**Background**

A factory moves its parts in wheelless racks. Forklifts now fetch them, and need wide aisles and drivers. The plant wants a low-profile autonomous mobile robot that drives under a rack, lifts it, carries it and sets it down.

The racks stay as they are:
- 1,300 mm square, with four legs and a clear square of 1,150 mm between them
- flat underside 280 mm above the floor, with a code label at its middle

Stations carry code labels on the floor. Existing docks charge through two contacts at the vehicle's rear, 76 mm above the floor and 54 mm apart.

**Goals**

- Carry 600 kg, with its centre of mass up to 450 mm above the carrying surface and 40 mm off centre.
- Raise the rack's feet at least 25 mm off the floor within 4 s.
- Turn on the spot inside the rack's legs while the rack keeps its heading, at 45 degrees per second.
- Drive at 2 m/s and, laden on a level floor, brake to a standstill within 1.2 m.
- Climb 5% ramps and 5 mm steps when laden.
- Work an 8 hour shift on one charge, driving 60% of the time at about 1 m/s, half of that laden.

**Constraints**

- Width at most 720 mm, for unladen travel through 800 mm gaps.
- Own mass at most 170 kg, for the site's 200 kg hoist.
- Indoor use on dry, dusty floors; liquid may drip from the racks.
- People walk in the same aisles. ISO 3691-4 applies, with protection all round and emergency stops.
- Battery and drive wheels can be changed on site with hand tools.
- 600 vehicles a year, at a middle price. Processes and suppliers are open.

---

**What the racks and floors ask for**

1. **Design for 750 kg gross.** That is 600 kg of rack and 150 kg allowed for the vehicle, or 7.36 kN. A ramp with 2% rolling drag takes 7,360 × 0.07 = 515 N. Braking at 2 m/s² stops from 2 m/s in 1.0 m and takes 1,500 N at the floor. It moves the resultant 2 × (600 × 0.763 + 150 × 0.12) / 7,360 = 129 mm forward. A rack 40 mm off centre adds 32 mm.

2. **Build on one flat plate.** The floor is 7.9 mm S355, 25 mm above the ground, with ribs welded on top. A frame of 40 mm tube would raise everything on it by 32 mm. The deck would then stand at 285 mm instead of 253 mm, and the racks start at 280 mm.

**Turning inside the legs**

3. **Put two drive wheels at mid-length and four castors at the corners.** The body then sweeps a 1,007 mm circle. With the drive axle 300 mm toward one end, the far corners would sweep about 1,560 mm.

4. **Put the reducers inside the wheels.** The motors then end 84 mm from the middle, outside the lift's side walls at 74 mm. An 80 mm reducer between wheel and motor would bring them to 21 mm. Moving the wheels out to make up for it gives about 776 mm of width.

5. **Use a 750 W motor and a 12:1 reducer per wheel.** The ramp needs 515 × 0.078 / 2 = 20 N m per wheel; the drive gives 2.39 × 12 × 0.95 = 27 N m. A laden start at 2 m/s² needs 64 N m of the 70 N m peak.

**Grip with and without a rack**

6. **Load the tyres by levers.** Braking needs about 3 kN on the tyres at a friction of 0.5. Springs that strong would lift the empty vehicle, which weighs about 1.5 kN. So each drive wheel shares a steel rocker with the rear castor. The front castor's lever bears on a roller in the rocker's nose. The tyres' load then follows the rack's weight.

7. **Check the worst stop.** With the resultant 161 mm off, the levers' balance leaves about 3.0 kN on the tyres and 180 N on the lightest pair of castors. The heaviest castor takes about 2.1 kN of its 2.9 kN. The rockers swing 2 degrees each way, against buffers.

**Sixty millimetres of lift round an open axis**

8. **Straighten four knees with one crank.** Code cameras look down and up along the turning axis, so a central jack is out. Four corner screws would leave the axis free, but need four nuts and thrust bearings kept in step. Plate links with dry bushes suit this volume better. Tie links join the front and rear knees.

9. **Start the crank near dead centre.** About 645 kg is lifted, or 6.3 kN. In the lowest position the two rods pull 2.6 times that, 8.2 kN each. A third of the way up, the rods' pull needs 11.5 kN × 25 mm × 0.80 = 230 N m at the crank, or an estimated 283 N m with friction. The motor, a 60:1 reducer and a 60:22 gear pair give 2.39 × 164 × 0.92 = 360 N m.

10. **Guide the lift on two 25 mm rods, 126 mm apart.** All knees lean to the rear, so they push the deck forward with 6.3 × 73 / 62 = 7.4 kN when low. Mirrored knees would cancel this, but one crank could not pull them through straight ties.

**A rack that keeps its heading**

11. **Turn the deck on a crossed-roller bearing.** A 1,300 mm rack has an inertia of about 600 × 2 × 1.3² / 12 = 169 kg m². Reaching 45 degrees per second in 1.5 s takes 88 N m. A 200 W motor, a 50:1 reducer and a 114:20 gear pair give 0.64 × 285 × 0.67 = 122 N m.

12. **Make the deck from 9.5 mm S690,** 600 × 360 mm, with a window for the upper camera and a bar under each end. Skirts and a lid surround the ring gear, and a cover on two screws closes the 34 mm greasing gap in each side. The bars pass the skirt's corners 25 mm away, so that they do not trap a finger.

**Seeing, stopping and lasting the shift**

13. **Stand two 270 degree safety scanners at opposite corners.** They scan between the shell's top and the deck. Bumper switches and two stop buttons also act on the safety controller. It brakes with the motors before it removes their torque. The amplifiers are set to ramp every stop at 2 m/s² and to brake with at most 1,500 × 0.078 / 2 = 59 N m per wheel, so the force at the floor is no greater down a ramp. A 450 kg rack, 40 mm off centre, could still be braked there with 600 × (2 + 0.49) = 1,494 N, which moves the resultant 153 + 30 = 183 mm. So where its map shows a ramp, the computer sets the stops to 1.5 m/s². If the map missed a ramp, a pair of castors could lift. How the safety controller can hold this limit without the map has to be worked out before release.

14. **Burn braking energy in resistors.** A laden stop begins at 750 × 2 × 2 = 3.0 kW. Two 2 ohm resistors take 2 × 58² / 2 = 3.4 kW, even with a full battery.

15. **Carry a 48 V, 30 Ah battery.** The estimated mean load is 155 W; nine tenths of 1,440 Wh lasts 8.3 h. That load counts 55 W for driving, of which rolling drag alone takes 0.3 × (147 + 29) = 53 W. Eight hours allow 162 W in all, so only 9 W is left for losses in the wheel drives.

16. **Run the cables in two open ducts beside the lift.** Lift cables are anchored at half stroke or higher, so lifting does not stretch them. No cable crosses the turning joint.

**Covers, drips and access**

17. **Split the shell into two hoods.** They hook over the side members and are screwed to bridges and wall posts. A bellows closes the gap under the lift plate. A stainless tray under the shell's well drains through two tubes in the floor.

**How the pieces are made**

- Frame, rockers, links, deck: laser-cut plate, which needs no tools of its own. Lugs are faced and reamed after welding, so weld distortion does not reach the pins.
- Lift walls and gussets: 6061 plate, laser-cut, with seats finished in one set-up.
- Shafts and pins: 42CrMo4, turned and ground. The crank shaft, crank pins and front knee shaft are tempered.
- Gears: hobbed, with hardened teeth.
- Hoods: 3 mm ABS, vacuum formed, since injection tools this large do not pay at 600 a year.
- Sills, wheel covers, lenses, stop cups: injection moulded in small tools, with draft and thin walls.
- Bought: motors, reducers, bearings, bushes, castors, battery, amplifiers, computer and sensors. The control board and the lamps' boards are made to our own layout.

**Order of assembly and service**

1. Weld the frame, machine the lugs, coat it.
2. Hang the rockers and levers on their pins; fit the wheels.
3. Screw down the floor's electric units. Build the lift on the bench, dowel it to the floor.
4. Fit battery tray, electronics rack, bridges, ducts and cables.
5. Lower the turntable onto the guide rods' pilots; screw on the skirt and its two greasing covers.
6. Fit battery, scanners, bumpers, side members and sills, then the wired hoods, and the deck last.

For service, the battery lifts out once the rear hood and its strap are off. With both hoods lifted, a side member comes away on four screws and bares the wheel's eight.

**Check against the brief**

- Payload of 600 kg: drives, lift and deck met by calculation. The deck is the weak spot: an estimated 335 MPa in a laden stop. S355 would yield at 355 MPa, so the deck is cut from S690 plate, which costs more but gives 690 / 335 = 2.1 against yield. To be tested, also for fatigue, where the stronger grade gains less.
- Load 450 mm up and 40 mm off centre: met by calculation when the motors brake, missed when the power fails at speed. All six wheels stay down in a level stop at 2 m/s², but the lightest pair keeps only about 180 N, so the amplifiers allow no harder stop. They cannot limit the motors' holding brakes, which close when the power fails. It has to be worked out which torque keeps these below 59 N m per wheel, and low enough for lighter racks, which it stops harder, yet stops the full load within the scanners' fields.
- Rack feet 25 mm up: met, 313 − 280 = 33 mm, in 3 s.
- Passing under the rack: met, 27 mm clear.
- Turning between the legs: met, 1,007 mm in 1,150 mm; 45 degrees per second met, as the turn motor allows 3,000 / 285 × 6 = 63.
- 2 m/s: met, 3,000 / 12 × π × 0.156 / 60 = 2.04 m/s. Braking in 1.2 m: 1.0 m if the tyres grip at 0.5; to be tested. Down a 5% ramp the same force needs 1.3 m, so the computer's map limits the speed to 1.7 m/s there, which needs 1.7² / (2 × 1.51) = 0.96 m. The map is no safety function, so the scanners' fields are set for 1.5 m/s² at every speed: 2² / (2 × 1.5) = 1.3 m at 2 m/s, plus the way covered before the brakes act.
- 5% ramp: met, with 20 of 27 N m per wheel. 5 mm step: needs a friction of about 0.5; to be tested.
- 8 h shift: 8.3 h estimated, but not shown. The wheel drives' losses have to be worked out, and a larger battery chosen if they exceed 9 W; then to be tested.
- Width: met, 650 mm. Mass: met on estimate, about 150 kg.
- Dock contacts: met, 76 mm up and 54 mm apart. Code labels: a camera faces each, 92 mm from the floor's and 88 + 27 = 115 mm from the rack's; reading to be tested.
- Dust and drips: to be tested.
- ISO 3691-4: to be assessed. Each side of the skirt has a 34 mm gap for greasing, with gear teeth 60 mm behind it. A finger could reach them, so each gap has a screwed-on cover that comes off only for greasing.
- Battery and wheel changes with hand tools: met by layout. The hoods must be unscrewed first, and the deck turned a quarter to reach their screws. For a wheel, the robot is also hoisted and propped, as the side member's screws go in from below.
- 600 a year: processes chosen for it. Middle price: not costed.

To the buyer: the model that follows has no set torque for the holding brakes, and only its map keeps it from braking too hard down a ramp. Both hold up its release, because a robot that tips its load, or stops too late after a power failure, could injure someone working near it.

design.py (build123d, millimetres) builds the pieces and their assembly, and ends with product, the parts list, where each made piece names the folder of its shop programs. Its other words: bodies: what moves as one, the first standing still; joins: how the copies of a body hold; joints: a tree, each at 0 in the pose drawn; stops: copies that meet at the end of a range; loops: pins that close a linkage; couples: gears, screws, belts and cables; rolls: how it runs on the floor; cables: drawn only; order: each copy with the way it comes from, and how far; show: about six seconds of the product at work; along: threaded on before the wire is fixed; slings: cloth or cord fast to two bodies; carries: the load of its use; yearly: how many are made in a year; spec: the ratings, loads, sizes and flows of such a product; turn: leaves its place by turning; drives: what moves each axis; tools: tool points with their payload. Part 1 of 5:

FILE: design.py
"""Low-profile lifting AMR, 600 kg class. +x is the front; the origin is on the floor between the drive wheels."""
import math
from functools import cache

from build123d import *


UP = (Align.CENTER, Align.CENTER, Align.MIN)
DOWN = (Align.CENTER, Align.CENTER, Align.MAX)
SIDES = (-1, 1)  # right, left
ENDS = (1, -1)  # front, rear


def tan(degrees):
    return math.tan(math.radians(degrees))


def cos(degrees):
    return math.cos(math.radians(degrees))


def polar(r, degrees, centre=(0, 0)):
    return centre[0] + r * cos(degrees), centre[1] + r * cos(degrees - 90)


def ring(r, count, first=0):
    return [polar(r, first + 360 * k / count) for k in range(count)]


def bearing_to(a, b):
    return math.degrees(math.atan2(b[1] - a[1], b[0] - a[0]))


# ---------------------------------------------------------------- stock and standard holes
T_SHIM, T_COVER, T_BOX, T_RAIL, T_RIB, T_SEAT = 1.21, 1.52, 1.9, 3.04, 4.76, 6.35
T_FLOOR, T_LUG, T_DECK, T_ARM, T_CHEEK = 7.94, 9.53, 9.53, 12.7, 19.05
T_LINK = 12  # links and gussets are faced to this from 12.7 plate
CLEAR = {3: 3.4, 4: 4.5, 5: 5.5, 6: 6.6, 8: 9}
PITCH = {3: 0.5, 4: 0.7, 5: 0.8, 6: 1, 8: 1.25, 10: 1.5}
SINK = 2.24  # ISO 10642 head, in diameters
CLINCH_HOLE, STANDOFF_HOLE = {4: 5.4, 5: 6.4}, 4.2
LEAD_IN, RUNNING = 0.5, 0.04
TIGHT = {16: 0.03, 20: 0.035, 25: 0.04, 30: 0.045}  # interference of a ground seat in an H7 bore
DOWEL, DOWEL_OVER = (8, 20), 0.01  # ISO 8734, m6
DOWEL_PRESS, DOWEL_SLIP = DOWEL[0] - 0.03, DOWEL[0] + 0.02  # reamed under and over size

# ---------------------------------------------------------------- shell
NOSE, HALF_W, CORNER_R, BOW_R = 460, 312, 118, 1050  # plan at the shoulder
CORNER_Y = HALF_W - CORNER_R
CORNER_X = NOSE - BOW_R + math.sqrt((BOW_R - CORNER_R) ** 2 - CORNER_Y**2)
BOW_ANGLE = math.degrees(math.asin(CORNER_Y / (BOW_R - CORNER_R)))
HEM_Z, BELT_Z, SHOULDER_Z, TOP_Z, RIM_Z, WELL_Z = 55, 88, 150, 178, 191, 170
FLARE, DRAFT, BEVEL = 4, 2, 25  # lean of the lower band, the wall and the shoulder
WALL = 3
EDGE_R = 5  # round the top, for the formed sheet
RIM_X, RIM_HALF, RIM_R, RIM_LEAN = (-338, 300), 208, 45, 58  # foot of the raised rim
RAMP_X = (195, 245)  # the rim runs out toward the front
WELL_X, WELL_HALF, WELL_R, WELL_LEAN = (-288, 312), 164, 25, 35  # floor of the well
SCOOP_X, SCOOP_HALF, SCOOP_FALL = -350, 150, 12  # the top falls away between the rear corners
HATCH_X, HATCH_HALF, HATCH_R = (-207, 196), 159, 36  # opening for the lift, its bellows and the drains
HUB_Z, ARCH_R, BROW_R, BROW_LEN, BROW_FALL = 90, 86, 92, 70, 7
SEAM_R, SEAM_X, SEAM_Y, SEAM_GAP, WINDOW_R = 119, -83, 295, 2, 4
LINE_X, LINE_Y, LINE_W, LINE_OUT, LINE_BEND = 311, 176, 1.587, 0.2, 4  # fine lines that frame each corner, cut as grooves in one shell
TOP_LINE_IN = 30  # another runs round the front of the top, this far inside the shoulder
SCANNER_AT, SCANNER_W, SCANNER_R = (333, -214), 72, 8
CAMERA_Z, CAMERA_WINDOW = 129, (84, 19)
WALL_SCREW_Y, WALL_SCREW_HOLE, CREASE_HALF = 162, 6, 168  # a screw each side of the end walls, and the line across the front one
STOP_Z, STOP_TURN, CUP_D, CUP_HOLE, CUP_FLANGE, CUP_DEEP, CUP_WALL = 123, 8, 49.95, 50, 54, 27, 2
ANTENNA_AT, ANTENNA_D, ANTENNA_STUD = (292, 240), 30, 12
BRIDGE_X = {1: 240, -1: -217}  # the battery lifts out behind the rear bridge
HOOD_SCREW_X, HOOD_SCREW_Y = 6, (-135, -45, 45, 135)  # from the bridge's middle toward the end
HOOD_WASHER, HOOD_SPACER, WALL_PAD = (15, 5.3, 2), (15, 5.3, 2), (15, 5.3, 4.5)  # outside, bore and thickness
GASKET, SEAM_SEAL = (6, 3), (12, 1.5, 2.4)  # foam round the hatch: width and free height; T section in the seam: flange, its thickness, and stem
HANGER_X, HANGER_W = {1: (-102, 102, 246), -1: (-135, -246)}, 24  # they hook each hood's hem over the side members
HANGER_Z, HANGER_WALL, HANGER_PLAY, HANGER_FLARE = (79, 90, 114), 3, 0.3, 2  # tips, foot and top of the bonded face
BUTTON_Y, BUTTON_Z, BUTTON_D = (-45, 0, 45), 124, 19  # power, start and brake release
DOCK_Z, DOCK_WINDOW = 76, (110, 22)
LAMP = [(-86, 85), (80, 85), (88, 79), (82, 76), (42, 72), (10, 66), (-72, 66)]  # seen along the corner's diagonal
LAMP_R, LENS_WALL, LENS_FLANGE, LENS_FOOT, LENS_DRAFT = 3, 2, 4.5, 62, 0.6
LED_PLANE, LED_BOARD, LED_Z, LED_SCREW_X = 99, (96, 20), 78, 32
LED_SCREWS = [(s * LED_SCREW_X, 0) for s in SIDES]
SILL_Z, SILL_DEEP, SILL_END, SILL_TOE, LEDGE_Z = 30, 10, LINE_X - 1, 284, 61
SILL_Y = HALF_W + 2 - SILL_DEEP  # its back rim
LEDGE_FOOT = [(130, SILL_Z), (SILL_TOE, SILL_Z), (SILL_END, LEDGE_Z), (160, LEDGE_Z)]
LEDGE_TOP, LEDGE_H = [(153, 31), (282, 31), (295, 47), (166, 47)], 11
ARCH_CREST, ARCH_H, ARCH_OPEN, RING_R, DISC_R, DISC_PITCH_R = 71, 18, 54, 56, 44, 26
SILL_SCREWS = {1: [(x, 74) for x in (-101, 101, 165, 215, 262)], -1: [(x, 74) for x in (-165, -215, -262)]}
BUMPER_Z, BUMPER_OUT, BUMPER_IN, BUMPER_WALL, BUMPER_R = (30, 54), 10, -3, 2.8, 8
CARRIER_STEM, CARRIER_HEAD, TAPE_SWITCH, LIP_PLAY = (2, 7), (2.5, 14), (5, 12), 0.1  # depth and height; the rubber's lips hook behind the head
CARRIER_BOW, CARRIER_CORNER = (-6.5, 0, 6.5), (35, 85)  # angles of its screws

# ---------------------------------------------------------------- frame
FLOOR_Z = 25
BASE_Z = FLOOR_Z + T_FLOOR
WHEEL_WELL_Y, WHEEL_WELL_W, MOTOR_WELL_Y, MOTOR_WELL_W, WELL_FILLET = 220, 168, 80, 94, 6  # inner edges and widths; both are open toward the side
FLOOR_EYE, SOUND_SLOT, SOUND_PITCH = (72, 72, 10), (34, 10), 20
TRAY_WINDOW, RACK_WINDOW, RACK_WINDOW_Y = (140, 230, 20), (54, 90, 20), (-52, 88)  # the battery tray and the rack close them
SIDE_Y, SIDE_LEN, SIDE_TOP, SIDE_FOOT, SIDE_FEET, SILL_HOLE = 293, 540, 85, 20, ((88, 126), (210, 250)), 4.8  # with the hoods lifted it comes off with its sills, and bares the wheel
SIDE_SCREWS = [(s * sum(foot) / 2, SIDE_Y - 12) for s in SIDES for foot in SIDE_FEET]
RIB_H, RIB_END_H, RIB_EAR_H, RIB_EAR_Y = 33, 24, 45, (110, 140, 185, 205)  # the rear rib is low under the swing arms and the rockers' pins
FRONT_RIB_X, FRONT_RIB_HALF = 333, 160
SLING_HOLE, SLING_Y, WELD_NOTCH = 20, {1: 130, -1: 162}, 8  # lifting holes in both ribs
RAIL_H, RAIL_T, RAIL_END = 22.225, 3, LINE_X + 1
CASTOR_AT, CASTOR_H, CASTOR_WHEEL, CASTOR_TRAIL, CASTOR_PLATE, CASTOR_ROOM = (332, 234), 90, 75, 18, (80, 10), 65
CASTOR_SCREWS = ring(27, 4, 45)
WALL_POST_W, WALL_POST_TOP = 20, 139  # welded to floor and rail, behind each screw of the end walls
STOP_GAP, STOP_FORK, STOP_LEG, STOP_ARM_Z = 0.8, (31, 50, 135), (47, 64), (97, 121)  # a fork behind each stop's cup: its slot, width and top; the leg stands beside the castor
BRIDGE_W, BRIDGE_HALF, BRIDGE_FOOT, BRIDGE_TOP = 34, 168, 24, WELL_Z - WALL - HOOD_SPACER[2] - T_COVER
BRIDGE_SCREWS = [(x, s * (BRIDGE_HALF + 15)) for x in (-9, 9) for s in SIDES]
BRIDGE_SPAN, BRIDGE_MIDDLE = BRIDGE_X[1] - BRIDGE_X[-1], sum(BRIDGE_X.values()) / 2
FRAME_HALF, FRAME_LIP, FRAME_LIP_END = 178, 16, (45, 9)  # the hatch frame's lips stand under the rim, and fall toward the front as that runs out
DRAINS, DRAIN_D, DRAIN_WALL, DRAIN_FOOT, DRAIN_ROOM = [(179, s * 25) for s in SIDES], 12.7, 0.9, FLOOR_Z - 3, 18  # the well empties under the floor, between the lift's cheeks
DUCT_Z, DUCT_W, DUCT_H, DUCT_LIP, DUCT_EDGE, DUCT_OPEN, DUCT_SCREW_Z = 136, 38, 24, 18, 12, 410, 148
SCANNER_Z, SCANNER_SCREWS = {1: 130, -1: 124}, [(s, t) for s in (-11, 11) for t in (-26, 26)]  # the rear hood slides back over the lower one, under the deck
MOUNT_POSTS, POST_D, POST_LEN, MOUNT_EDGE, MOUNT_NOSE = [(284, -178), (398, -180), (274, -281)], 8, 115, 11, (356, -250)  # nuts on three studs level the scan plane

# ---------------------------------------------------------------- drive and rockers
# Each rocker joins a drive wheel to the rear castor, and the front castor's lever bears on a roller in its nose, so both castors of a side load its tyre.
# 42 to 49 % of the laden weight stays on the tyres however the load pitches: stopping 750 kg at 2 m/s2 needs a friction of 0.49 either way, and climbing 5 mm needs 0.5.
# All six wheels stay down in that stop with the 600 kg centred 700 over the raised deck, or 500 over it and 50 off centre; at rest, with it 205 off centre.
TYRE_D, TYRE_W, RIM_D, RIM_WEB, RIM_RECESS = 156.4, 38.1, 142, 10, 112
RIM_GROOVE, RIM_GROOVE_Z, RIM_KEY, RIM_KEYS = (5, 3), 11, (8, 5), 8  # width or diameter, and depth: the tread locks into two grooves and a ring of holes
AXLE_Z, FLANGE_Y, WHEEL_GAP = TYRE_D / 2, 236, 14  # the reducer's flange face, and the room for the arm
SPIGOT_D, FLANGE_D, FLANGE_FLATS, FLANGE_T, FLANGE_PITCH_R, ADAPTER_T = 96, 128, 106, 13, 57.25, 4
DRUM_H, DRUM_NOSE, WHEEL_PITCH_R, WHEEL_RATIO = 35, 66, 41, 12
ARM_PIVOT, LEVER_PIVOT, ROLLER_AT, ARM_SWING = (-170, 80), (255, 80), (96, 80), 2  # the swing lets a tyre sink or rise 11 against its castors
PIVOTS, HUB_Y = {-1: ARM_PIVOT, 1: LEVER_PIVOT}, {-1: 230, 1: 210}  # the hubs' inner ends
ARM_HUB_D, ARM_HUB_LEN, ARM_HUB_PLAY, ARM_HUB_RIM = 34.925, 46, 0.2, 30
ARM_FLAT, ARM_TOP, ARM_BELLY, ARM_NOSE_Z, ARM_WINDOW, ARM_FILLET = 50, 140, (-80, 40), 94, ((-102, 82), 48), 10
LEVER_Y, LEVER_WAIST, LEVER_PRONGS, LEVER_TIP, LEVER_SLOT_PLAY, LEVER_SLOT_END = 222, (150, 16), (8, 12), 12, 0.1, 3  # the waist's place and half height; lower and upper prong
ROLLER, ROLLER_STUD, ROLLER_RIB, ROLLER_NUT = (26, 12), (10, 23, 12), (17, 0.6), (16, 5)  # KR 26: ring; stud, its length and thread; rib; nut
SEAT_HALF, SEAT_NECK, SEAT_R, SEAT_PLAY = 30, (52, 22), 8, 0.2  # a castor's seat: its half width, and the length and half width of its neck
SEAT_JAWS = ((43, 8), (32, 6))  # under and over the neck: from the castor's axis, and height
BUFFER, BUFFER_X = (30, 10, 6, 7), {1: 101, -1: -248}  # diameter, height, stud and its length; under the rocker's nose and tail
LUG_R, LUG_TOE, LUG_HEELS = 20, 16, (32, 22)  # the foot reaches this far toward the castor; and away from it, inner and outer lug
LUG_STOCK, LUG_BAND = (T_ARM - T_LUG) / 2, 20  # both faces are milled after welding, to this far under the pin
RIB_X, CROSS_X = ARM_PIVOT[0] - LUG_TOE, LEVER_PIVOT[0] + LUG_TOE - T_LUG  # rear faces of the rib and the cross bar, which join the inner lugs
SERVO = {80: dict(length=135, pilot=70, circle=90, screw=5, flange=8, shaft=19, out=32, key=6),  # IEC-style servo flanges
         60: dict(length=105, pilot=50, circle=70, screw=4, flange=6, shaft=14, out=30, key=5)}

# ---------------------------------------------------------------- lift
STROKE, LIFT_Z = 60, 190
PIN_D, KNEE_D, TIE_SEAT, KNEE_FILLET = 20, 25, 30, (1, 2)  # each pull rod bends the front knee shaft with 8 kN: 150 MPa at the larger fillet
BUSH_D, BUSH_RIM, EYE_R = {PIN_D: 23, KNEE_D: 28}, {PIN_D: 30, KNEE_D: 35}, {PIN_D: 17, KNEE_D: 20, TIE_SEAT: 22}
BUSH_LEN, BUSH_FLANGE, WAIST, FLOAT = 11.5, 1.5, 26, 0.1
CLIP_GROOVE, CLIP_SLOT, CLIP_T, WASHER_D, WASHER_T, SHAFT_END = {PIN_D: 19, KNEE_D: 23.9}, 1.3, 1.2, {PIN_D: 28, KNEE_D: 35}, 1, 2.5  # DIN 471 and DIN 988
CHEEK_STEP = (252, 60)  # the drive cheek's nose passes over the cross bar
CHEEK_Y, CHEEK_TOP, CHEEK_TAIL, FOOT_TAP, CHEEK_SCREW_X, CHEEK_DOWEL_X, DOWEL_HOLE = 55, 86, -170, 19, (-115, -55, 60, 175, 235), (-82, 205), 15
DOWEL_SLOT = 10  # the rear dowel locates the drive cheek; the front one only clocks it, in a slot this long
PIVOT_SEAT, PIVOT_STEP = 25, CHEEK_Y + T_CHEEK + 0.5  # the lower arms bear on the shafts' own shoulders, clear of the rolled cheeks
LAYER = BUSH_FLANGE + T_LINK + FLOAT
TIE_Y, LOWER_Y, UPPER_Y, ROD_Y, LAST_Y = (PIVOT_STEP + FLOAT + BUSH_FLANGE + k * LAYER for k in range(-1, 4))  # inner faces
PIVOT_X, PIVOT_Z, SWING_L, SHAFT_BAR, KNEE_BAR, TOP_BAR, TOP_FLAT = 138, 52, 96, 28.575, 34.925, 31.75, 13.5
TOP_PIVOT_Z, TOP_SCREW_Y, TOP_TAP = LIFT_Z - TOP_FLAT, (-65, -35, 35, 65), 14
CRANK_AT, THROW, ROD_L = (208, 99), 25, 119.2  # the crank starts near its dead centre, as the toggles pull hardest when low
MODULE, BACKLASH, GEAR_TEETH, PINION_TEETH, PINION_W, LIFT_RATIO = 2, 0.1, 60, 22, 30, 60
PINION_AT = (CRANK_AT[0] + MODULE * (GEAR_TEETH + PINION_TEETH) / 2, CRANK_AT[1])
CRANK_W, CRANK_HUB, CRANK_BORE, CRANK_SEAT, CRANK_BAR, CRANK_PIN_D = 25.4, 24, 25, 30, 38.1, 16
CRANK_FILLET, CRANK_PIN_FILLET = 1, 0.5  # at the shoulders of shaft and pin; the chamfers of bearings, gear and crank clear them
CRANK_Y = ROD_Y - BUSH_FLANGE - FLOAT - CRANK_W
BEARING_D, BEARING_W, BEARING_LIP, BEARING_FLOAT = 62, 16, 54, 0.3  # NJ 206, with this end float at each side
BEARING_BORE, BEARING_JOURNAL = BEARING_D - 0.02, CRANK_SEAT + 0.015  # N7 and m5
GEARBOX_LEN, GEARBOX_PILOT, GEARBOX_PITCH_R, GEARBOX_SHAFT, GEARBOX_PASS, PILOT_DEEP = 80, 60, 35, 20, 40, 3.5
KEYS = {25: (8, 7, 4, 22), 20: (6, 6, 3.5, 28), 14: (5, 5, 3, 20)}  # DIN 6885: width, height, depth in the shaft, length
SET_SCREW = (5, 8)
STOP_PIN, STOP_PIN_ANGLE, TRACK_R, TRACK_W, TRACK_DEEP, OVERRUN = (12, 30), 196, 44, 12.7, 11, 1  # a pin in the cheek runs in a track in the gear, and stops it short of dead centre
RODS, GUIDE_D, GUIDE_PILOT, GUIDE_BUSH = [(-98, 0), (25, -29)], 25, (16, 8), 25  # two rods take the toggles' thrust and the yaw of a load; the front one stands beside the cameras
GUIDE_ENDS, GUIDE_H, GUIDE_HALF, GUIDE_LOBE = (-120, 45), 50.8, CHEEK_Y - T_LINK, (2, 50, 8)  # round the front rod the block is wider: from this x, to this y, and its root
YOKE_BAR, YOKE_Y, YOKE_SHOULDER, YOKE_END, YOKE_ROOT = (82.55, 25.4), -51, 112, 121.5, 8  # one yoke holds both rods and both top shafts
YOKE_WINDOW, YOKE_EYE, YOKE_NOTCH = ((80, -10), 50), 34, 10  # the rack camera looks through the eye, and its cable rises in the notch
TONGUE, TONGUE_PLAY, TONGUE_SCREW_Y, TONGUE_TAP = (147, 40, 6), 0.1, 11, 12  # each lies in a notch of a top shaft: its end, width and thickness
GUIDE_TOP = LIFT_Z - YOKE_BAR[1]
GUIDE_Z, GUIDE_FOOT = GUIDE_TOP - GUIDE_H / 2, GUIDE_TOP - GUIDE_H - STROKE
GUIDE_SCREW_X, GUIDE_TAP = (-109, -82, -42, -14), 15
GUSSET_Z, GUSSET_FRONT, GUSSET_STEP = (36, 160), 41, (0, 108)  # it steps down under the block's lobe
GUSSET_WINDOW, GUSSET_WINDOW_AT, GUSSET_SCREWS = (64, 34, 12), (-52, 101), [(x, z) for x in (-102, -40, 24) for z in (48, 72)]
# Both code cameras stand back to back on the turning axis: one 92 over the floor, the other 88 under the deck's top. Each sees 49 to either side.
CODE_CAMERA, CODE_EARS, CODE_SCREWS, CODE_PLUG = (36, 34), (60, 12, 4), [(0, s * 24) for s in SIDES], (9, 3, 25)  # the plug's diameter, height and distance from the face
CODE_SPACER, CODE_TAP, CODE_LEAD_X = (8, 4.3, 18), 10, -35
EYE_BORE, EYE_POCKET, EYE_WAY = 39, (68, 16, 10), (16, 48)  # in the guide block: the cameras' room, the pocket for the upper one's ears, and the width and reach of their cables' slot


def knee_at(height):
    """The front knee with the lift raised by `height`."""
    rise = (TOP_PIVOT_Z + height - PIVOT_Z) / 2
    return PIVOT_X - math.sqrt(SWING_L**2 - rise**2), PIVOT_Z + rise


def crank_angle(height):
    reach = math.dist(CRANK_AT, knee_at(height))
    return bearing_to(CRANK_AT, knee_at(height)) % 360 - math.degrees(math.acos((reach**2 + THROW**2 - ROD_L**2) / (2 * reach * THROW)))


TRACK = [STOP_PIN_ANGLE - crank_angle(h) for h in (0, STROKE)]  # where the pin lies in the gear at each end of the stroke
STOP_PIN_AT, STOP_PIN_SEAT = polar(TRACK_R, STOP_PIN_ANGLE, CRANK_AT), STOP_PIN[0] - 0.03
END_SENSORS = [polar(TRACK_R, crank_angle(h) + end, CRANK_AT) for h, end in zip((0, STROKE), TRACK[::-1])]  # each sees the track's far end come in

# ---------------------------------------------------------------- turntable and deck
HEIGHT, DECK, DECK_R = 253, (600, 360), 8
DECK_Z = HEIGHT - T_DECK
NOTCH_W, NOTCH_Y, WINDOW, SLOT, SLOT_X = 176, 84, (176, 90), (42, 160), 182
DECK_NOTCH_R, DECK_SLOT_R = 30, 12  # inside corners, where the wings' load enters the deck's middle
DECK_BAR, DECK_BAR_X = (50, 300), 235
DECK_BAR_SCREW_Y, DECK_BAR_SWEEP = (-120, 120), 224  # their inner edges pass the skirt's corners by a finger's 25
SKIRT_HALF, SKIRT_R, SKIRT_BEND, SKIRT_CUT, SKIRT_TOP = 155, 50, 4.5, (106, 78), 241  # round corners in front; the rear ones are cut off from this x to this y
SKIRT_TIP = {1: 100, -1: 66}  # front and rear skirt
GREASE_X, GREASE_PLAY, GREASE_SCREW_X = sum(SKIRT_TIP.values()) / 2, 0.5, (-9, 9)  # a cover closes the gap between them on each side; its screws are placed from its middle
SKIRT_SCREW_Y, SKIRT_SCREW_X, SKIRT_TAP = (-55, 55), (-70, 40), 8
EYE_SLOT_X, EYE_SLOT, EYE_NOTCH = PIVOT_X + 10, (54, T_LINK + 8, 4), 6
PLATE_HALF, PLATE_TOP = SKIRT_HALF - T_COVER, LIFT_Z + T_DECK
SLEW, SLEW_PITCH_R, SLEW_INNER_R, SLEW_OUTER_R, SLEW_SINK, SLEW_EDGE = (90, 210, 25), 73.75, 56, 93.5, 8.6, 1.5
SLEW_SEAT, SLEW_SEAT_DEEP = (68, 140), 0.5  # faced ring in the lift plate
SLEW_SCREWS, SLEW_DOWELS = ring(SLEW_INNER_R, 12), ring((SLEW[0] - DOWEL_SLIP) / 2, 3)  # three dowels centre the ring by its bore
SLEW_Z = PLATE_TOP - SLEW_SEAT_DEEP + T_BOX
RING_TEETH, TURN_TEETH, TURN_RATIO, RING_BORE, RING_PILOT = 114, 20, 50, 164, 5
RING_Z = SLEW_Z + SLEW[2] - RING_PILOT
DECK_SCREWS = [polar(100, a) for a in (0, 40, 140, 180, 220, 320)]
TURN_ANGLE, TURN_BOX_W, TURN_BOX_R, TURN_BOX_LEN, TURN_NOSE, TURN_SHAFT = 233, 70, 10, 46, (44, 20), 14
TURN_AT = polar(MODULE * (RING_TEETH + TURN_TEETH) / 2, TURN_ANGLE)
TURN_HUB, TURN_FACE, TURN_PINION_Z = (30, 11), 13, 214
LID_GAP, LID_EYE = 4, 20  # the lid closes the skirts all round the ring gear, and has a hole for the home sensor
HOME_AT, HOME_D = (62, -122), 12
GUARD_R, GUARD_EYE, GUARD_Z, HOME_MARK = 160, 88, DECK_Z - T_SHIM, 11  # the home sensor sees a hole in the guard
PLATE_EYE, PLATE_GLASS = 45, (56, 2)  # the rack camera looks up through the lift plate
CAMERA_PORT = 14  # cable hole behind the depth camera
BELLOWS_X, BELLOWS_HALF, BELLOWS_R, FOLD_DEEP, FOLDS, CLOTH = (-191, 158), 143.5, 20, 13, 5, 0.5  # inside of its folds; it closes the gap under the lift plate
BELLOWS_Z = (BRIDGE_TOP + T_COVER, LIFT_Z - T_COVER)
FLANGE_LAP, FLANGE_EAR, BELLOWS_SCREW_Y = 6, 16, 131
BELLOWS_SCREWS = [(x, s * BELLOWS_SCREW_Y) for x in (-25, 100) for s in SIDES]

# ---------------------------------------------------------------- electrics
BATTERY, BATTERY_X, BATTERY_PAD = (186, 292, 120), -332, 2
GRIP_Y, GRIP, GRIP_BAR, BATTERY_PLUG, BATTERY_PLUG_AT = 105, (112, 62, 30), (14, 7), (32, 12, 44), (62, 88)  # a sunk handle and a plug at each end of the pack
TRAY_HALF, TRAY_WALLS, HOLD_W, HOLD_SCREWS = 168, (64, 30), 80, [(x, s * 160) for x in (-26, 26) for s in SIDES]
DOCK_BLOCK, CONTACT, CONTACT_Y, DOCK_SCREW_Y = (124, 31.75, 20.637), (38, 15.875, 6.35), 27, 54
CONTACT_SCREW, CONTACT_TAP, SOLDER_CUP = 10, 12, (3.3, 8)
RACK_X, RACK_HALF, RACK_H, RACK_LIP, RACK_SCREWS = (343, 430), 158, 128, 12, [(412, -146), (412, 146)]
BOARD, BOARD_T, BOARD_Z, BOARD_INSET, STANDOFF_H = (150, 72), 1.6, 80, 5, 8
BOARD_SCREWS = [(sx * (BOARD[0] / 2 - BOARD_INSET), sy * (BOARD[1] / 2 - BOARD_INSET)) for sx in (-1, 0, 1) for sy in SIDES]
BOARD_PLUGS = dict(zip(("rear left lamp", "front left lamp", "home", "supply", "bus", "host", "low", "high", "front right lamp", "rear right lamp"),
                       [s * x for s in SIDES for x in range(11, 60, 12)[::s]]))  # along the board's upper edge
BOARD_HOLE = 3.2
VENT_AT, VENT, VENT_PITCH = (118, 100), (70, 6), 12
DEPTH_CAMERA, DEPTH_SCREW_Y = (92, 26, 25), 30
UNIT_EAR, UNIT_FOOT = 8, 2
HOOD_PLUG, HOOD_PLUG_AT = (44, 54, 18), (135, 261)  # under each hood's top; all the hood's leads end in it
UNITS = {  # cased units: length, width, height; places as x, y, turn
    "amplifier": ((110, 72, 56), [(153, -178, 180), (153, 178, 0)]),
    "converter": ((70, 60, 48), [(-141, 162, 90)]),
    "radio": ((70, 56, 30), [(-79, 162, 90)]),
    "contactor": ((40, 40, 62), [(-213, 130, 90)]),
    "fuses": ((40, 40, 40), [(-213, -130, 90)]),
    "resistor": ((80, 40, 26), [(169, -262, 0), (169, 262, 0)]),
    "harness": ((44, 36, 24), [(65, 178, 90), (65, -178, 270)]),
    "speaker": ((44, 44, 40), [(303, -128, 90)]),
    "computer": ((140, 48, 80), [(372, -68, 90)]),
    "safety": ((100, 48, 72), [(372, 88, 90)]),
}
RACK_UNITS = ("computer", "safety")


def unit_screws(*names):
    return [polar(s * (UNITS[n][0][0] / 2 + UNIT_EAR), turn, (x, y)) for n in names for x, y, turn in UNITS[n][1] for s in SIDES]


FLOOR_UNITS = [n for n in UNITS if n not in RACK_UNITS]
LUG_Y = {e: (y - BUSH_FLANGE - FLOAT - T_LUG, y + ARM_HUB_LEN + BUSH_FLANGE + FLOAT) for e, y in HUB_Y.items()}  # inner faces, as milled
BRIDGE_TAPS, TRAY_TAPS = [(BRIDGE_X[e] + x, y) for e in ENDS for x, y in BRIDGE_SCREWS], [(BATTERY_X + x, y) for x, y in HOLD_SCREWS]
BUFFERS = [(BUFFER_X[e], s * (FLANGE_Y + T_ARM / 2)) for s in SIDES for e in ENDS]
POSTS = {e: [(e * x, e * y) for x, y in MOUNT_POSTS] for e in ENDS}
FLOOR_TAPS = {5: [*BRIDGE_TAPS, *TRAY_TAPS, *RACK_SCREWS, *unit_screws(*UNITS)], BUFFER[2]: BUFFERS, POST_D: POSTS[1] + POSTS[-1]}
CHEEK_SCREWS = [(x, s * (CHEEK_Y + T_CHEEK / 2)) for x in CHEEK_SCREW_X for s in SIDES]
CHEEK_DOWELS = [(x, -CHEEK_Y - T_CHEEK / 2) for x in CHEEK_DOWEL_X]
SIDE_HOLES = [(x, s * y) for s in SIDES for x, y in SIDE_SCREWS]
HOOD_SCREWS = [(BRIDGE_X[e] + e * HOOD_SCREW_X, y) for e in ENDS for y in HOOD_SCREW_Y]


# ================================================================ features that several pieces share
def at(origin, z=(0, 0, 1), x=None):
    return Plane(origin, z_dir=z, x_dir=x or ((0, 1, 0) if z[0] else (1, 0, 0))).location


def bore(d, depth=None, sink=0.0, tapped=False):
    """What a drill takes out, from z = 0 down: through if depth is None; sink is the countersink's diameter. A tapped hole keeps its core for three pitches more."""
    r, core = d / 2, (d - PITCH.get(d, 0)) / 2
    mouth = [(0, 0), (sink / 2, 0), (r, r - sink / 2)] if sink else [(0, 0), (r, 0)]
    if depth is None:
        foot = [(r, -80), (0, -80)]
    elif tapped:
        end = depth + 3 * PITCH[d]
        foot = [(r, -depth), (core, -depth), (core, -end), (0, -end - core / tan(59))]
    else:
        foot = [(r, -depth), (0, -depth - r / tan(59))]
    return turned(mouth + foot)


def turned(profile):
    """A solid of revolution about z from (radius, z) points."""
    return Solid.revolve(Face(Wire.make_polygon([(r, 0, z) for r, z in profile])), 360, Axis.Z)


def drilled(points, z, d, depth=None, sink=0.0, tapped=False, up=False):
    """The same hole at each point, from height z downward (or upward)."""
    tool = bore(d, depth, sink, tapped)
    return [Location((x, y, z), (180 * up, 0, 0)) * tool for x, y in points]


def countersunk(points, z, size, up=False):
    return drilled(points, z, CLEAR[size], sink=SINK * size, up=up)


def bent(points, t, r=None):
    """Section of a bent sheet along its middle line, with inner radius r."""
    with BuildSketch() as section:
        with BuildLine():
            FilletPolyline(*points, radius=(r or t) + t / 2)
        trace(line_width=t)
    return section.sketch


def toothed(teeth):
    """Outline of a 20 degree spur gear, with a tooth on +x."""
    pitch = MODULE * teeth / 2
    base, root, tip = pitch * cos(20), pitch - 1.25 * MODULE, pitch + MODULE
    involute = lambda r: math.degrees(math.sqrt(max(r * r / base**2 - 1, 0)) - math.acos(min(base / r, 1)))
    half = lambda r: math.degrees((math.pi * MODULE / 2 - BACKLASH) / (2 * pitch)) + involute(pitch) - involute(r)
    foot = max(base, root)
    radii, edges = (foot, (foot + tip) / 2, tip), []
    for k in range(teeth):
        a, step = 360 * k / teeth, 360 / teeth
        for s in SIDES:
            edges.append(Edge.make_three_point_arc(*[polar(r, a + s * half(r)) for r in radii]))
            if root < foot:
                edges.append(Edge.make_line(polar(root, a + s * half(root)), polar(foot, a + s * half(foot))))
        edges.append(Edge.make_three_point_arc(polar(tip, a - half(tip)), polar(tip, a), polar(tip, a + half(tip))))
        edges.append(Edge.make_three_point_arc(polar(root, a + half(root)), polar(root, a + step / 2), polar(root, a + step - half(root))))
    return Face(Wire(edges))


def hub_keyway(shaft):
    """Width of a hub's keyway, and how far it reaches from the axis."""
    width, height, sunk, _ = KEYS[shaft]
    return width, shaft / 2 - sunk + height + 0.3


def keyed_bore(shaft, z0, z1, way=1, lead=LEAD_IN):
    """A hub's bore with lead-ins, and its keyway toward +x or -x; `lead` is the one at z0, toward the shaft's shoulder."""
    r, (width, reach) = shaft / 2, hub_keyway(shaft)
    hole = turned([(0, z0), (r + lead, z0), (r, z0 + lead), (r, z1 - LEAD_IN), (r + LEAD_IN, z1), (0, z1)])
    return hole.fuse(Solid.make_box(reach, width, z1 - z0, Plane((min(way * reach, 0), -width / 2, z0))))


def key_seat(shaft, z, way=1):
    """A shaft's keyway, on +x or -x, with its middle at z."""
    width, _, sunk, length = KEYS[shaft]
    with BuildPart() as seat:
        with BuildSketch(Plane((way * (shaft / 2 - sunk), 0, z), x_dir=(0, 0, 1), z_dir=(way, 0, 0))):
            SlotOverall(length, width)
        extrude(amount=sunk + 1)
    return seat.part


# ================================================================ shell
def plan(out=0.0):
    """The body's outline from above, `out` beyond the shoulder's."""
    corner = (CORNER_X, CORNER_Y)
    a, b, c = (polar(CORNER_R + out, t, corner) for t in (BOW_ANGLE, 45, 90))
    with BuildSketch() as outline:
        with BuildLine():
            for s in (1, -1):
                ThreePointArc((s * a[0], -a[1]), (s * (NOSE + out), 0), (s * a[0], a[1]))
                Line((-c[0], s * c[1]), (c[0], s * c[1]))
                for t in (1, -1):
                    ThreePointArc(*[(s * x, t * y) for x, y in (a, b, c)])
        make_face()
    return outline.sketch


def leaning(out, z, lean, z0, z1, inset):
    """A band of the body from z0 to z1 whose face passes `out` at height z, moved in by `inset`."""
    return extrude(Pos(0, 0, z0) * plan(out + (z - z0) * tan(lean) - inset / cos(lean)), amount=z1 - z0, dir=(0, 0, 1), taper=lean)


def crease_at(z, below, above, inset):
    """Height of the crease between two bands once both are moved in."""
    return z - inset * (1 / cos(below) - 1 / cos(above)) / (tan(below) - tan(above))


@cache
def walls(inset=0.0, top=SHOULDER_Z + 50):
    """The flared lower band and the wall above it, as a solid."""
    belt = (SHOULDER_Z - BELT_Z) * tan(DRAFT)
    crease = crease_at(BELT_Z, FLARE, DRAFT, inset)
    return leaning(belt, BELT_Z, FLARE, HEM_Z - 15, crease, inset) + leaning(0, SHOULDER_Z, DRAFT, crease, top, inset)


def pad(xs, half, r):
    return Pos(sum(xs) / 2, 0) * RectangleRounded(xs[1] - xs[0], 2 * half, r)


@cache
def hull(inset=0.0, relief=0.0):
    """The whole shell as a solid; with the wall as inset, the room under it. A forming tool has a relief at its tight corners."""
    crease = crease_at(SHOULDER_Z, DRAFT, BEVEL, inset)
    top, rim, floor = TOP_Z - inset, RIM_Z - inset, WELL_Z - inset
    foot, grow = inset * tan(45 - RIM_LEAN / 2), inset * tan(45 - WELL_LEAN / 2)
    lower, shoulder = walls(inset, crease), leaning(0, SHOULDER_Z, BEVEL, crease, top, inset)
    shoulder = fillet(shoulder.edges().group_by(Axis.Z)[-1], EDGE_R - inset + 4 * relief)
    ridge = extrude(Pos(0, 0, top) * pad((RIM_X[0] + foot, RIM_X[1]), RIM_HALF - foot, RIM_R - foot), amount=rim - top, taper=RIM_LEAN)
    ramp = extrude(Plane.XZ * Polygon((RAMP_X[0], rim), (RAMP_X[1], top), (NOSE, top), (NOSE, rim), align=None), amount=HALF_W, both=True)
    spread = grow + 30 * tan(WELL_LEAN)
    mouth = Pos(0, 0, floor + 30) * pad((WELL_X[0] - spread, WELL_X[1] + spread), WELL_HALF + spread, WELL_R + spread)
    well = extrude(mouth, amount=30, dir=(0, 0, -1), taper=WELL_LEAN)
    flank = Edge.make_three_point_arc(*[(BROW_R - inset - relief - fall, 0, BROW_LEN * t) for t, fall in ((0, 0), (0.5, BROW_FALL / 3), (1, BROW_FALL))])
    brow = revolve(Face(Wire([flank, *Wire.make_polygon([flank @ 1, (0, 0, BROW_LEN), (0, 0, 0), flank @ 0], close=False).edges()])), Axis.Z)
    brow = fillet(brow.edges().sort_by(Axis.Z)[0], EDGE_R - inset + relief)
    brow = at((0, inset / cos(DRAFT) - HALF_W - (SHOULDER_Z - HUB_Z) * tan(DRAFT) - 0.1, HUB_Z), (0, 1, -tan(DRAFT))) * brow
    brow = split(split(brow, Plane.XY.offset(SHOULDER_Z - 10)), Plane((0, inset / cos(DRAFT) - HALF_W, SHOULDER_Z), z_dir=(0, 1, -tan(DRAFT))))
    slope = Plane((SCOOP_X, 0, TOP_Z - inset / cos(SCOOP_FALL)), x_dir=(0, 1, 0), z_dir=(-tan(SCOOP_FALL), 0, 1))
    half = SCOOP_HALF + inset * tan(45 - RIM_LEAN / 2)
    scoop = extrude(slope.offset(40) * Pos(0, 90) * Rectangle(2 * half + 80 * tan(RIM_LEAN), 400), amount=40, dir=-slope.z_dir, taper=RIM_LEAN)
    return lower + (shoulder - scoop) + (ridge - ramp) + brow + mirror(brow, Plane.XZ) - well


def seam(gap):
    """Side view of all that lies ahead of the seam, grown by gap."""
    with BuildSketch() as ahead:
        with Locations((0, HUB_Z)):
            Circle(SEAM_R + gap)
        with Locations((SEAM_X - gap, -40)):
            Rectangle(600, 300, align=(Align.MIN, Align.MIN))
        fillet(ahead.vertices().filter_by_position(Axis.X, SEAM_X - 5, SEAM_X + 5).filter_by_position(Axis.Y, HUB_Z, RIM_Z), 6 - gap)
    return ahead.sketch


def corner_plane(sx, sy, turn=45, out=0.0):
    """Upright plane that faces out of a corner, `turn` round from the side, `out` from the corner's centre; its y is the height."""
    normal = Vector(sx * cos(90 - turn), sy * cos(turn), 0)
    return Plane(Vector(sx * CORNER_X, sy * CORNER_Y, 0) + normal * out, x_dir=Vector(0, 0, 1).cross(normal), z_dir=normal)


def lamp_outline(hand, grow=0.0):
    with BuildSketch() as outline:
        Polygon(*[(hand * u, z) for u, z in LAMP[::-hand]], align=None)
        fillet(outline.vertices(), LAMP_R)
        if grow:
            offset(amount=grow)
    return outline.sketch


def lamp_prism(hand, grow, draft):
    depth = CORNER_R + 8 - LENS_FOOT
    return loft([Pos(0, 0, LENS_FOOT + z) * lamp_outline(hand, grow - z * tan(draft)) for z in (0, depth)], ruled=True)


def corner_line(end, side, on_bow):
    """A fine line just over the skin, from the hem up over the shoulder."""
    belt = (SHOULDER_Z - BELT_Z) * tan(DRAFT)
    levels = [(HEM_Z - 2, belt + (BELT_Z - HEM_Z + 2) * tan(FLARE)), (BELT_Z, belt), (SHOULDER_Z, 0), (TOP_Z + 2, (SHOULDER_Z - TOP_Z - 2) * tan(BEVEL))]
    if on_bow:
        return [Vector(end * (NOSE - BOW_R + math.sqrt((BOW_R + LINE_OUT + out) ** 2 - LINE_Y**2)), side * LINE_Y, z) for z, out in levels]
    return [Vector(end * (LINE_X + 3), side * (HALF_W + LINE_OUT + out), z) for z, out in levels]


def groove(points):
    """What a ball mill takes out along a line over the skin."""
    path = FilletPolyline(*points, radius=LINE_BEND).wire()
    across = (points[1] - points[0]).cross(points[-1] - points[0]).normalized()
    return sweep(Plane(path @ 0, x_dir=across.cross(path % 0), z_dir=path % 0) * Circle(LINE_W / 2), path)


def crease_line():
    """A fine line just over the skin, along the belt of the front wall: its ends and its middle."""
    r = BOW_R + LINE_OUT + (SHOULDER_Z - BELT_Z) * tan(DRAFT)
    return [Vector(NOSE - BOW_R + math.sqrt(r**2 - y**2), y, BELT_Z) for y in (-CREASE_HALF, 0, CREASE_HALF)]


def level_groove(path):
    return sweep(Plane(path @ 0, x_dir=(0, 0, 1), z_dir=path % 0) * Circle(LINE_W / 2), path)


def top_line():
    """A fine line just over the top, round its front end."""
    return Pos(0, 0, TOP_Z + LINE_OUT) * Wire(plan(-TOP_LINE_IN).edges().filter_by_position(Axis.X, CORNER_X, NOSE))


def bay_outline():
    """Side view of the opening for the sills and their arch."""
    with BuildSketch() as bay:
        with Locations((0, BELT_Z + 0.5)):
            Rectangle(2 * LINE_X, 60, align=(Align.CENTER, Align.MAX))
        fillet(bay.vertices(), WINDOW_R)
        with Locations((0, HUB_Z)):
            Circle(ARCH_R + 0.5)
    return bay.sketch


def top_openings(end):
    """For the lift, the scanner, the antenna and the screws."""
    with BuildSketch() as openings:
        with Locations((sum(HATCH_X) / 2, 0)):
            RectangleRounded(HATCH_X[1] - HATCH_X[0], 2 * HATCH_HALF, HATCH_R)
        with Locations(Location((end * SCANNER_AT[0], end * SCANNER_AT[1]), 45)):
            RectangleRounded(SCANNER_W + 3, SCANNER_W + 3, SCANNER_R + 1.5)
        with Locations((end * ANTENNA_AT[0], end * ANTENNA_AT[1])):
            Circle(ANTENNA_STUD / 2 + 0.25)
        with Locations(*[(x, y) for x, y in HOOD_SCREWS if x * end > 0]):
            Circle(CLEAR[6] / 2)
    return openings.sketch


def end_openings(end):
    """For the depth camera in front, or the charge contacts and buttons behind; x is the robot's y."""
    with BuildSketch() as openings:
        with Locations((0, CAMERA_Z if end > 0 else DOCK_Z)):
            RectangleRounded(*(CAMERA_WINDOW if end > 0 else DOCK_WINDOW), WINDOW_R)
        if end < 0:
            with Locations(*[(y, BUTTON_Z) for y in BUTTON_Y]):
                Circle(BUTTON_D / 2 + 0.5)
    return openings.sketch


def wall_plane(end, y, z):
    """Plane on the front or rear wall; it faces out."""
    turn = math.degrees(math.asin(y / BOW_R))
    x, across = polar(BOW_R + (SHOULDER_Z - z) * tan(DRAFT), turn, (NOSE - BOW_R, 0))
    return Plane((end * x, across, z), z_dir=(end * cos(turn), cos(90 - turn), tan(DRAFT)))


def hood(end):
    """The front (1) or rear (-1) hood."""
    shell, gap = hull() - hull(WALL), -end * SEAM_GAP / 2
    arches = [extrude(Plane.XZ.offset(side * (SEAM_Y - gap)) * seam(gap), amount=40, dir=(0, -side, 0)) for side in SIDES]
    ahead = Pos(SEAM_X - gap, 0, 0) * Box(2 * NOSE, 2 * NOSE, HEIGHT, align=(Align.MIN, Align.CENTER, Align.MIN)) + arches
    bay, top, face, lamps = bay_outline(), top_openings(end), end_openings(end), {side: lamp_outline(-end * side) for side in SIDES}
    lines = [groove(corner_line(end, side, on_bow)) for side in SIDES for on_bow in (False, True)]
    lines += [level_groove(path) for path in (Edge.make_three_point_arc(*crease_line()), top_line()) if end > 0]
    with BuildPart() as cover:
        add(shell)
        add(lines, mode=Mode.SUBTRACT)
        split(bisect_by=Plane.XY.offset(HEM_Z))
        add(ahead, mode=Mode.INTERSECT if end > 0 else Mode.SUBTRACT)
        extrude(Plane.XY.offset(WELL_Z - 10) * top, amount=50, dir=(0, 0, 1), mode=Mode.SUBTRACT)
        extrude(Plane.YZ.offset(end * NOSE) * face, amount=25, both=True, mode=Mode.SUBTRACT)
        for side in SIDES:
            extrude(Plane.XZ.offset(side * HALF_W) * bay, amount=20, both=True, mode=Mode.SUBTRACT)
            extrude(corner_plane(end, side, out=40) * lamps[side], amount=90, dir=corner_plane(end, side).z_dir, mode=Mode.SUBTRACT)
        with BuildSketch(corner_plane(end, end, STOP_TURN, CORNER_R - 20)):
            with Locations((0, STOP_Z)):
                Circle(CUP_HOLE / 2)
        extrude(amount=30, mode=Mode.SUBTRACT)
        with Locations(*[wall_plane(end, side * WALL_SCREW_Y, CAMERA_Z).location for side in SIDES]):
            Cylinder(WALL_SCREW_HOLE / 2, 4 * WALL, mode=Mode.SUBTRACT)
    return cover.part


def make_front_hood():
    return hood(1)


def make_rear_hood():
    return hood(-1)


def hanger_section():
    """As it hangs on the left side, seen along the robot: the face that is bonded to the hood, an arm, and two flared prongs astride the side member."""
    (tip, foot, top), t, flare = HANGER_Z, HANGER_WALL, HANGER_FLARE
    wall = lambda z: HALF_W + (SHOULDER_Z - z) * tan(DRAFT) - WALL / cos(DRAFT)
    near, far, throat = SIDE_Y - HANGER_PLAY, SIDE_Y + T_RAIL + HANGER_PLAY, tip + 1.5 * flare
    return [(wall(foot), foot), (wall(top), top), (wall(top) - t, top), (wall(foot) - t, foot + 2 * t), (near - t, foot), (near - t, tip), (near - flare, tip), (near, throat),
            (near, SIDE_TOP), (far, SIDE_TOP), (far, throat), (far + flare, tip), (far + t, tip), (far + t, foot - 1), (far + t + 1, foot)]


def make_hanger():
    with BuildPart() as hanger:
        with BuildSketch(Plane.YZ):
            Polygon(*hanger_section(), align=None)
        extrude(amount=HANGER_W / 2, both=True)
    return hanger.part


def grown(points, by):
    """A polygon with its sides moved out by `by`."""
    area = sum(a[0] * b[1] - a[1] * b[0] for a, b in zip(points, points[1:] + points[:1]))
    return offset(Polygon(*(points if area > 0 else points[::-1]), align=None), by, kind=Kind.INTERSECTION)


@cache
def sill_body(end, inset=0.0):
    """A sill as a solid (x along the robot, y up, z out); with the wall as inset, the room behind it."""
    flip = lambda points: [(end * x, y) for x, y in points]
    top, back, face = BELT_Z - 0.3, -bool(inset), SILL_DEEP - inset
    panel = grown(flip([(-SEAM_R - 20, SILL_Z), (SILL_TOE, SILL_Z), (SILL_END, LEDGE_Z), (SILL_END, top), (-SEAM_R - 20, top)]), -inset)
    cut = seam(-end * (SEAM_GAP / 2 + inset))
    body = extrude(Pos(0, 0, back) * (panel & cut if end > 0 else panel - cut), amount=face - back, dir=(0, 0, 1), taper=1.5)
    foot, crest = (grown(flip(p), -inset * k - 0.5) for p, k in ((LEDGE_FOOT, 1.2), (LEDGE_TOP, 0.9)))
    body += loft([Pos(0, 0, face) * foot, Pos(0, 0, face + LEDGE_H) * crest], ruled=True)
    if end > 0:
        r0, r1 = ARCH_R - inset, RING_R + 0.5 + inset
        section = Polygon((0, back), (r0, back), (r0 - 0.4, face + 2), (ARCH_CREST, ARCH_H - inset * 1.1), (r1 + 0.3, face + 2), (0, face + 2), align=None)
        arch = Pos(0, HUB_Z) * revolve(Plane.XZ * section, Axis.Z)
        body += split(arch, Plane((0, SILL_Z + inset + 0.3, 0), z_dir=(0, 1, -tan(1.5))))
        floor = WALL if not inset else back
        body -= Pos(0, HUB_Z, floor) * Cone(r1, r1 + 0.6, 20, align=UP)
        body -= extrude(Pos(0, SILL_Z, floor) * Rectangle(ARCH_OPEN + 2 * inset, 30), amount=20, taper=-1.5)  # the arch is open below
    return body


def sill(end):
    outer, room = sill_body(end), sill_body(end, WALL)
    reach = SILL_Y - SIDE_Y - T_RAIL
    with BuildPart() as trim:
        add(outer)
        add(room, mode=Mode.SUBTRACT)
        with Locations(*[(x, y, -reach) for x, y in SILL_SCREWS[end]]):
            Cone(3.5, 3.8, reach + SILL_DEEP - 2, align=UP)
            Cone(1.45, 1.3, reach + SILL_DEEP - 2.5, align=UP, mode=Mode.SUBTRACT)
        if end > 0:
            with Locations((0, HUB_Z, WALL)), PolarLocations(DISC_PITCH_R, 3, 90):
                Hole(2, WALL + 1)
    return trim.part


@cache
def make_front_sill_right():
    return sill(1)


def make_front_sill_left():
    return mirror(make_front_sill_right(), Plane.YZ)


@cache
def make_rear_sill_right():
    return sill(-1)


def make_rear_sill_left():
    return mirror(make_rear_sill_right(), Plane.YZ)


def make_hub_ring():
    with BuildPart() as bezel:
        with BuildSketch(Plane.XZ):
            Polygon((0, 0), (DISC_R + 2.4, 0), (DISC_R + 2.6, 6), (RING_R - 2.2, 6), (RING_R - 2, 0), (RING_R, 0), (RING_R - 0.3, 8), (DISC_R + 0.5, 8), (DISC_R + 0.3, 2), (0, 2), align=None)
        revolve(axis=Axis.Z)
        with PolarLocations(DISC_PITCH_R, 3, 90):
            Hole(2)
    return bezel.part


def make_hub_disc():
    with BuildPart() as disc:
        Cone(DISC_R, DISC_R - 0.3, 11, align=UP)
        fillet(disc.edges().sort_by(Axis.Z)[-1], 2.5)
        Cone(DISC_R - 2.2, DISC_R - 2.5, 8.6, align=UP, mode=Mode.SUBTRACT)
        with PolarLocations(DISC_PITCH_R, 3, 90):
            Cone(3.3, 3.5, 9, align=UP)
            Cone(1.45, 1.35, 9, align=UP, mode=Mode.SUBTRACT)
    return disc.part


def in_corner(hand, inset):
    """The walls' solid as a lamp sees it: x across the corner, y up, z out along the diagonal."""
    return corner_plane(1, -hand).to_local_coords(walls(inset))


def lens_body(hand):
    return (lamp_prism(hand, -0.2, LENS_DRAFT) & in_corner(hand, -0.5)) + (lamp_prism(hand, LENS_FLANGE, 0) & in_corner(hand, WALL + 0.1))

@cache
def lens(hand):
    outer, behind = lens_body(hand), in_corner(hand, WALL + 0.1 + LENS_WALL)
    room = lamp_prism(hand, -LENS_WALL, LENS_DRAFT) & in_corner(hand, LENS_WALL - 0.5)
    posts = Part() + [Pos(s * LED_SCREW_X, LED_Z, LED_PLANE) * Cone(2.6, 2.9, 25, align=UP) for s in SIDES] & in_corner(hand, 0.5)
    with BuildPart() as glass:
        add(outer)
        add(behind, mode=Mode.SUBTRACT)
        add(room, mode=Mode.SUBTRACT)
        add(posts)
        with Locations(*[(s * LED_SCREW_X, LED_Z, LED_PLANE) for s in SIDES]):
            Cone(1.2, 1.05, 12, align=UP, mode=Mode.SUBTRACT)
    return glass.part


def make_lens_right():
    return lens(1)


def make_lens_left():
    return lens(-1)


def make_stop_cup():
    """Its mouth flares, so that finger and thumb reach the latched head's flutes."""
    r = CUP_D / 2
    with BuildPart() as cup:
        with BuildSketch(Plane.XZ):
            Polygon((11.15, -CUP_DEEP - CUP_WALL), (r - 0.8, -CUP_DEEP - CUP_WALL), (r, 0), (CUP_FLANGE / 2, 0), (CUP_FLANGE / 2 - 0.05, CUP_WALL),
                    (r, CUP_WALL), (r - CUP_WALL, -0.5), (r - CUP_WALL - 0.8, -CUP_DEEP), (11.15, -CUP_DEEP), align=None)
        revolve(axis=Axis.Z)
    return cup.part


def bumper_body(inset=0.0):
    outline = plan(BUMPER_OUT - inset)
    with BuildPart() as body:
        with BuildSketch(Plane.XY.offset(BUMPER_Z[0] + inset)):
            add(outline)
        extrude(amount=BUMPER_Z[1] - BUMPER_Z[0] - 2 * inset)
        fillet(body.edges().filter_by(Plane.XY), BUMPER_R - inset)
    return body.part


BUMPER_MIDDLE, CARRIER_NECK = sum(BUMPER_Z) / 2, BUMPER_IN + CARRIER_STEM[0]
CARRIER_FACE = CARRIER_NECK + CARRIER_HEAD[0]


def bumper_channel():
    """The room inside the rubber, and the slit between its lips."""
    body, lips, face = bumper_body(BUMPER_WALL), plan(CARRIER_NECK - LIP_PLAY), plan(CARRIER_FACE)
    with BuildPart() as room:
        add(body)
        extrude(lips, amount=BUMPER_Z[1], dir=(0, 0, 1), mode=Mode.SUBTRACT)
        extrude(Pos(0, 0, BUMPER_MIDDLE) * face, amount=CARRIER_STEM[1] / 2 + LIP_PLAY, both=True)
    return room.part


def make_bumper():
    outer, channel, inside = bumper_body(), bumper_channel(), plan(BUMPER_IN)
    with BuildPart() as rubber:
        add(outer)
        add(channel, mode=Mode.SUBTRACT)
        extrude(inside, amount=BUMPER_Z[1] + 1, dir=(0, 0, 1), mode=Mode.SUBTRACT)
        split(bisect_by=Plane((SILL_TOE + 2, 0, SILL_Z), z_dir=(LEDGE_Z - SILL_Z, 0, SILL_TOE - SILL_END)))
    return rubber.part


def along_end(inner, outer, z, height, start):
    """A strip that follows the end of the body from x = start round to the other side."""
    outside, inside = plan(outer), plan(inner)
    with BuildPart() as strip:
        with BuildSketch(Plane.XY.offset(z)):
            add(outside)
            add(inside, mode=Mode.SUBTRACT)
        extrude(amount=height)
        split(bisect_by=Plane.YZ.offset(start))
    return strip.part


def carrier_screws(out):
    """Places along the front end, `out` beyond the shoulder's outline, that face out."""
    spots = [(BOW_R, a, (NOSE - BOW_R, 0)) for a in CARRIER_BOW] + [(CORNER_R, s * a, (CORNER_X, s * CORNER_Y)) for s in SIDES for a in CARRIER_CORNER]
    return [at((*polar(r + out, a, centre), BUMPER_MIDDLE), (*polar(1, a), 0), (0, 0, 1)) for r, a, centre in spots]


def make_edge_carrier():
    stem = along_end(BUMPER_IN, CARRIER_NECK, BUMPER_MIDDLE - CARRIER_STEM[1] / 2, CARRIER_STEM[1], RAIL_END)
    head = along_end(CARRIER_NECK, CARRIER_FACE, BUMPER_MIDDLE - CARRIER_HEAD[1] / 2, CARRIER_HEAD[1], RAIL_END)
    with BuildPart() as carrier:
        add([stem, head])
        add([place * bore(CLEAR[4], 8, SINK * 4) for place in carrier_screws(CARRIER_FACE)], mode=Mode.SUBTRACT)
    return carrier.part


# ================================================================ frame
def make_floor():
    outline = plan(BUMPER_IN)
    with BuildSketch() as well:
        for y, width in ((WHEEL_WELL_Y, WHEEL_WELL_W), (MOTOR_WELL_Y, MOTOR_WELL_W)):
            with Locations((0, y)):
                Rectangle(width, HALF_W, align=(Align.CENTER, Align.MIN))
        fillet(well.vertices(), WELL_FILLET)
        with Locations((0, SILL_Y - 1)):
            Rectangle(2 * SILL_TOE + 8, 20, align=(Align.CENTER, Align.MIN))  # behind the sills
    wells = [well.sketch, mirror(well.sketch, Plane.XZ)]
    with BuildPart() as floor:
        with BuildSketch():
            add(outline)
            add(wells, mode=Mode.SUBTRACT)
            with GridLocations(2 * CASTOR_AT[0], 2 * CASTOR_AT[1], 2, 2):
                Circle(CASTOR_ROOM, mode=Mode.SUBTRACT)
            RectangleRounded(*FLOOR_EYE, mode=Mode.SUBTRACT)  # the floor camera looks through
            with Locations((BATTERY_X, 0)):
                RectangleRounded(*TRAY_WINDOW, mode=Mode.SUBTRACT)
            with Locations(*[(sum(RACK_X) / 2, y) for y in RACK_WINDOW_Y]):
                RectangleRounded(*RACK_WINDOW, mode=Mode.SUBTRACT)
            with Locations(*[(x, y) for x, y, _ in UNITS["speaker"][1]]), GridLocations(SOUND_PITCH, 0, 2, 1):
                SlotOverall(*SOUND_SLOT, rotation=90, mode=Mode.SUBTRACT)
            for d, points in (*FLOOR_TAPS.items(), (CLEAR[6], CHEEK_SCREWS), (DOWEL_PRESS, CHEEK_DOWELS), (CLEAR[5], SIDE_HOLES), (DRAIN_ROOM, DRAINS)):
                with Locations(*points):
                    Circle(d / 2, mode=Mode.SUBTRACT)
        extrude(amount=T_FLOOR)
    return floor.part


def make_side_member():
    """Built as it stands on the left side; its four feet are screwed to the floor from below."""
    y, z = SIDE_Y + T_RAIL / 2, BASE_Z + T_RAIL / 2
    section = bent([(y, SIDE_TOP), (y, z), (SIDE_Y - SIDE_FOOT, z)], T_RAIL)
    with BuildPart() as member:
        with BuildSketch(Plane.YZ):
            add(section)
        extrude(amount=SIDE_LEN / 2, both=True)
        with BuildSketch(Plane.XZ):
            with Locations((0, BASE_Z)):
                Rectangle(SIDE_LEN, 6 * T_RAIL)
                for near, far in SIDE_FEET:
                    with GridLocations(near + far, 0, 2, 1):
                        Rectangle(far - near, 6 * T_RAIL, mode=Mode.SUBTRACT)
            with Locations(*SILL_SCREWS[1], *SILL_SCREWS[-1]):
                Circle(SILL_HOLE / 2)
        extrude(amount=-HALF_W, mode=Mode.SUBTRACT)
        add(drilled(SIDE_SCREWS, BASE_Z + 5, CLINCH_HOLE[5]), mode=Mode.SUBTRACT)
    return member.part


def cross_rib(top, t, sling_y=None):
    """A rib across the floor, with or without lifting holes; `top` runs from the end toward the middle. Its corners clear the welds that it meets."""
    half = top[0][0]
    side = [(half - WELD_NOTCH, 0), (half, WELD_NOTCH), *top]
    with BuildPart() as rib:
        with BuildSketch():
            Polygon(*side, *[(-y, z) for y, z in side[::-1]], align=None)
            if sling_y:
                with GridLocations(2 * sling_y, 0, 2, 1), Locations((0, RIB_EAR_H / 2)):
                    Circle(SLING_HOLE / 2, mode=Mode.SUBTRACT)
        extrude(amount=t)
    return rib.part


def make_rib():
    ears = zip(RIB_EAR_Y[::-1], (RIB_END_H, RIB_EAR_H, RIB_EAR_H, RIB_H))
    return cross_rib([(LUG_Y[-1][0] - LUG_STOCK, RIB_END_H), *ears], T_LUG, SLING_Y[-1])


def make_cross_bar():
    """It passes under the lift's motor."""
    return cross_rib([(LUG_Y[1][0] - LUG_STOCK, RIB_END_H)], T_LUG)


def make_front_rib():
    return cross_rib([(FRONT_RIB_HALF, RIB_EAR_H)], T_RIB, SLING_Y[1])


def lug_outline(heel):
    base = BASE_Z - ARM_PIVOT[1]
    with BuildSketch() as flat:
        Polygon((-heel, base), (LUG_TOE, base), (LUG_R, 0), (-LUG_R, 0), align=None)
        Circle(LUG_R)
    return flat.sketch
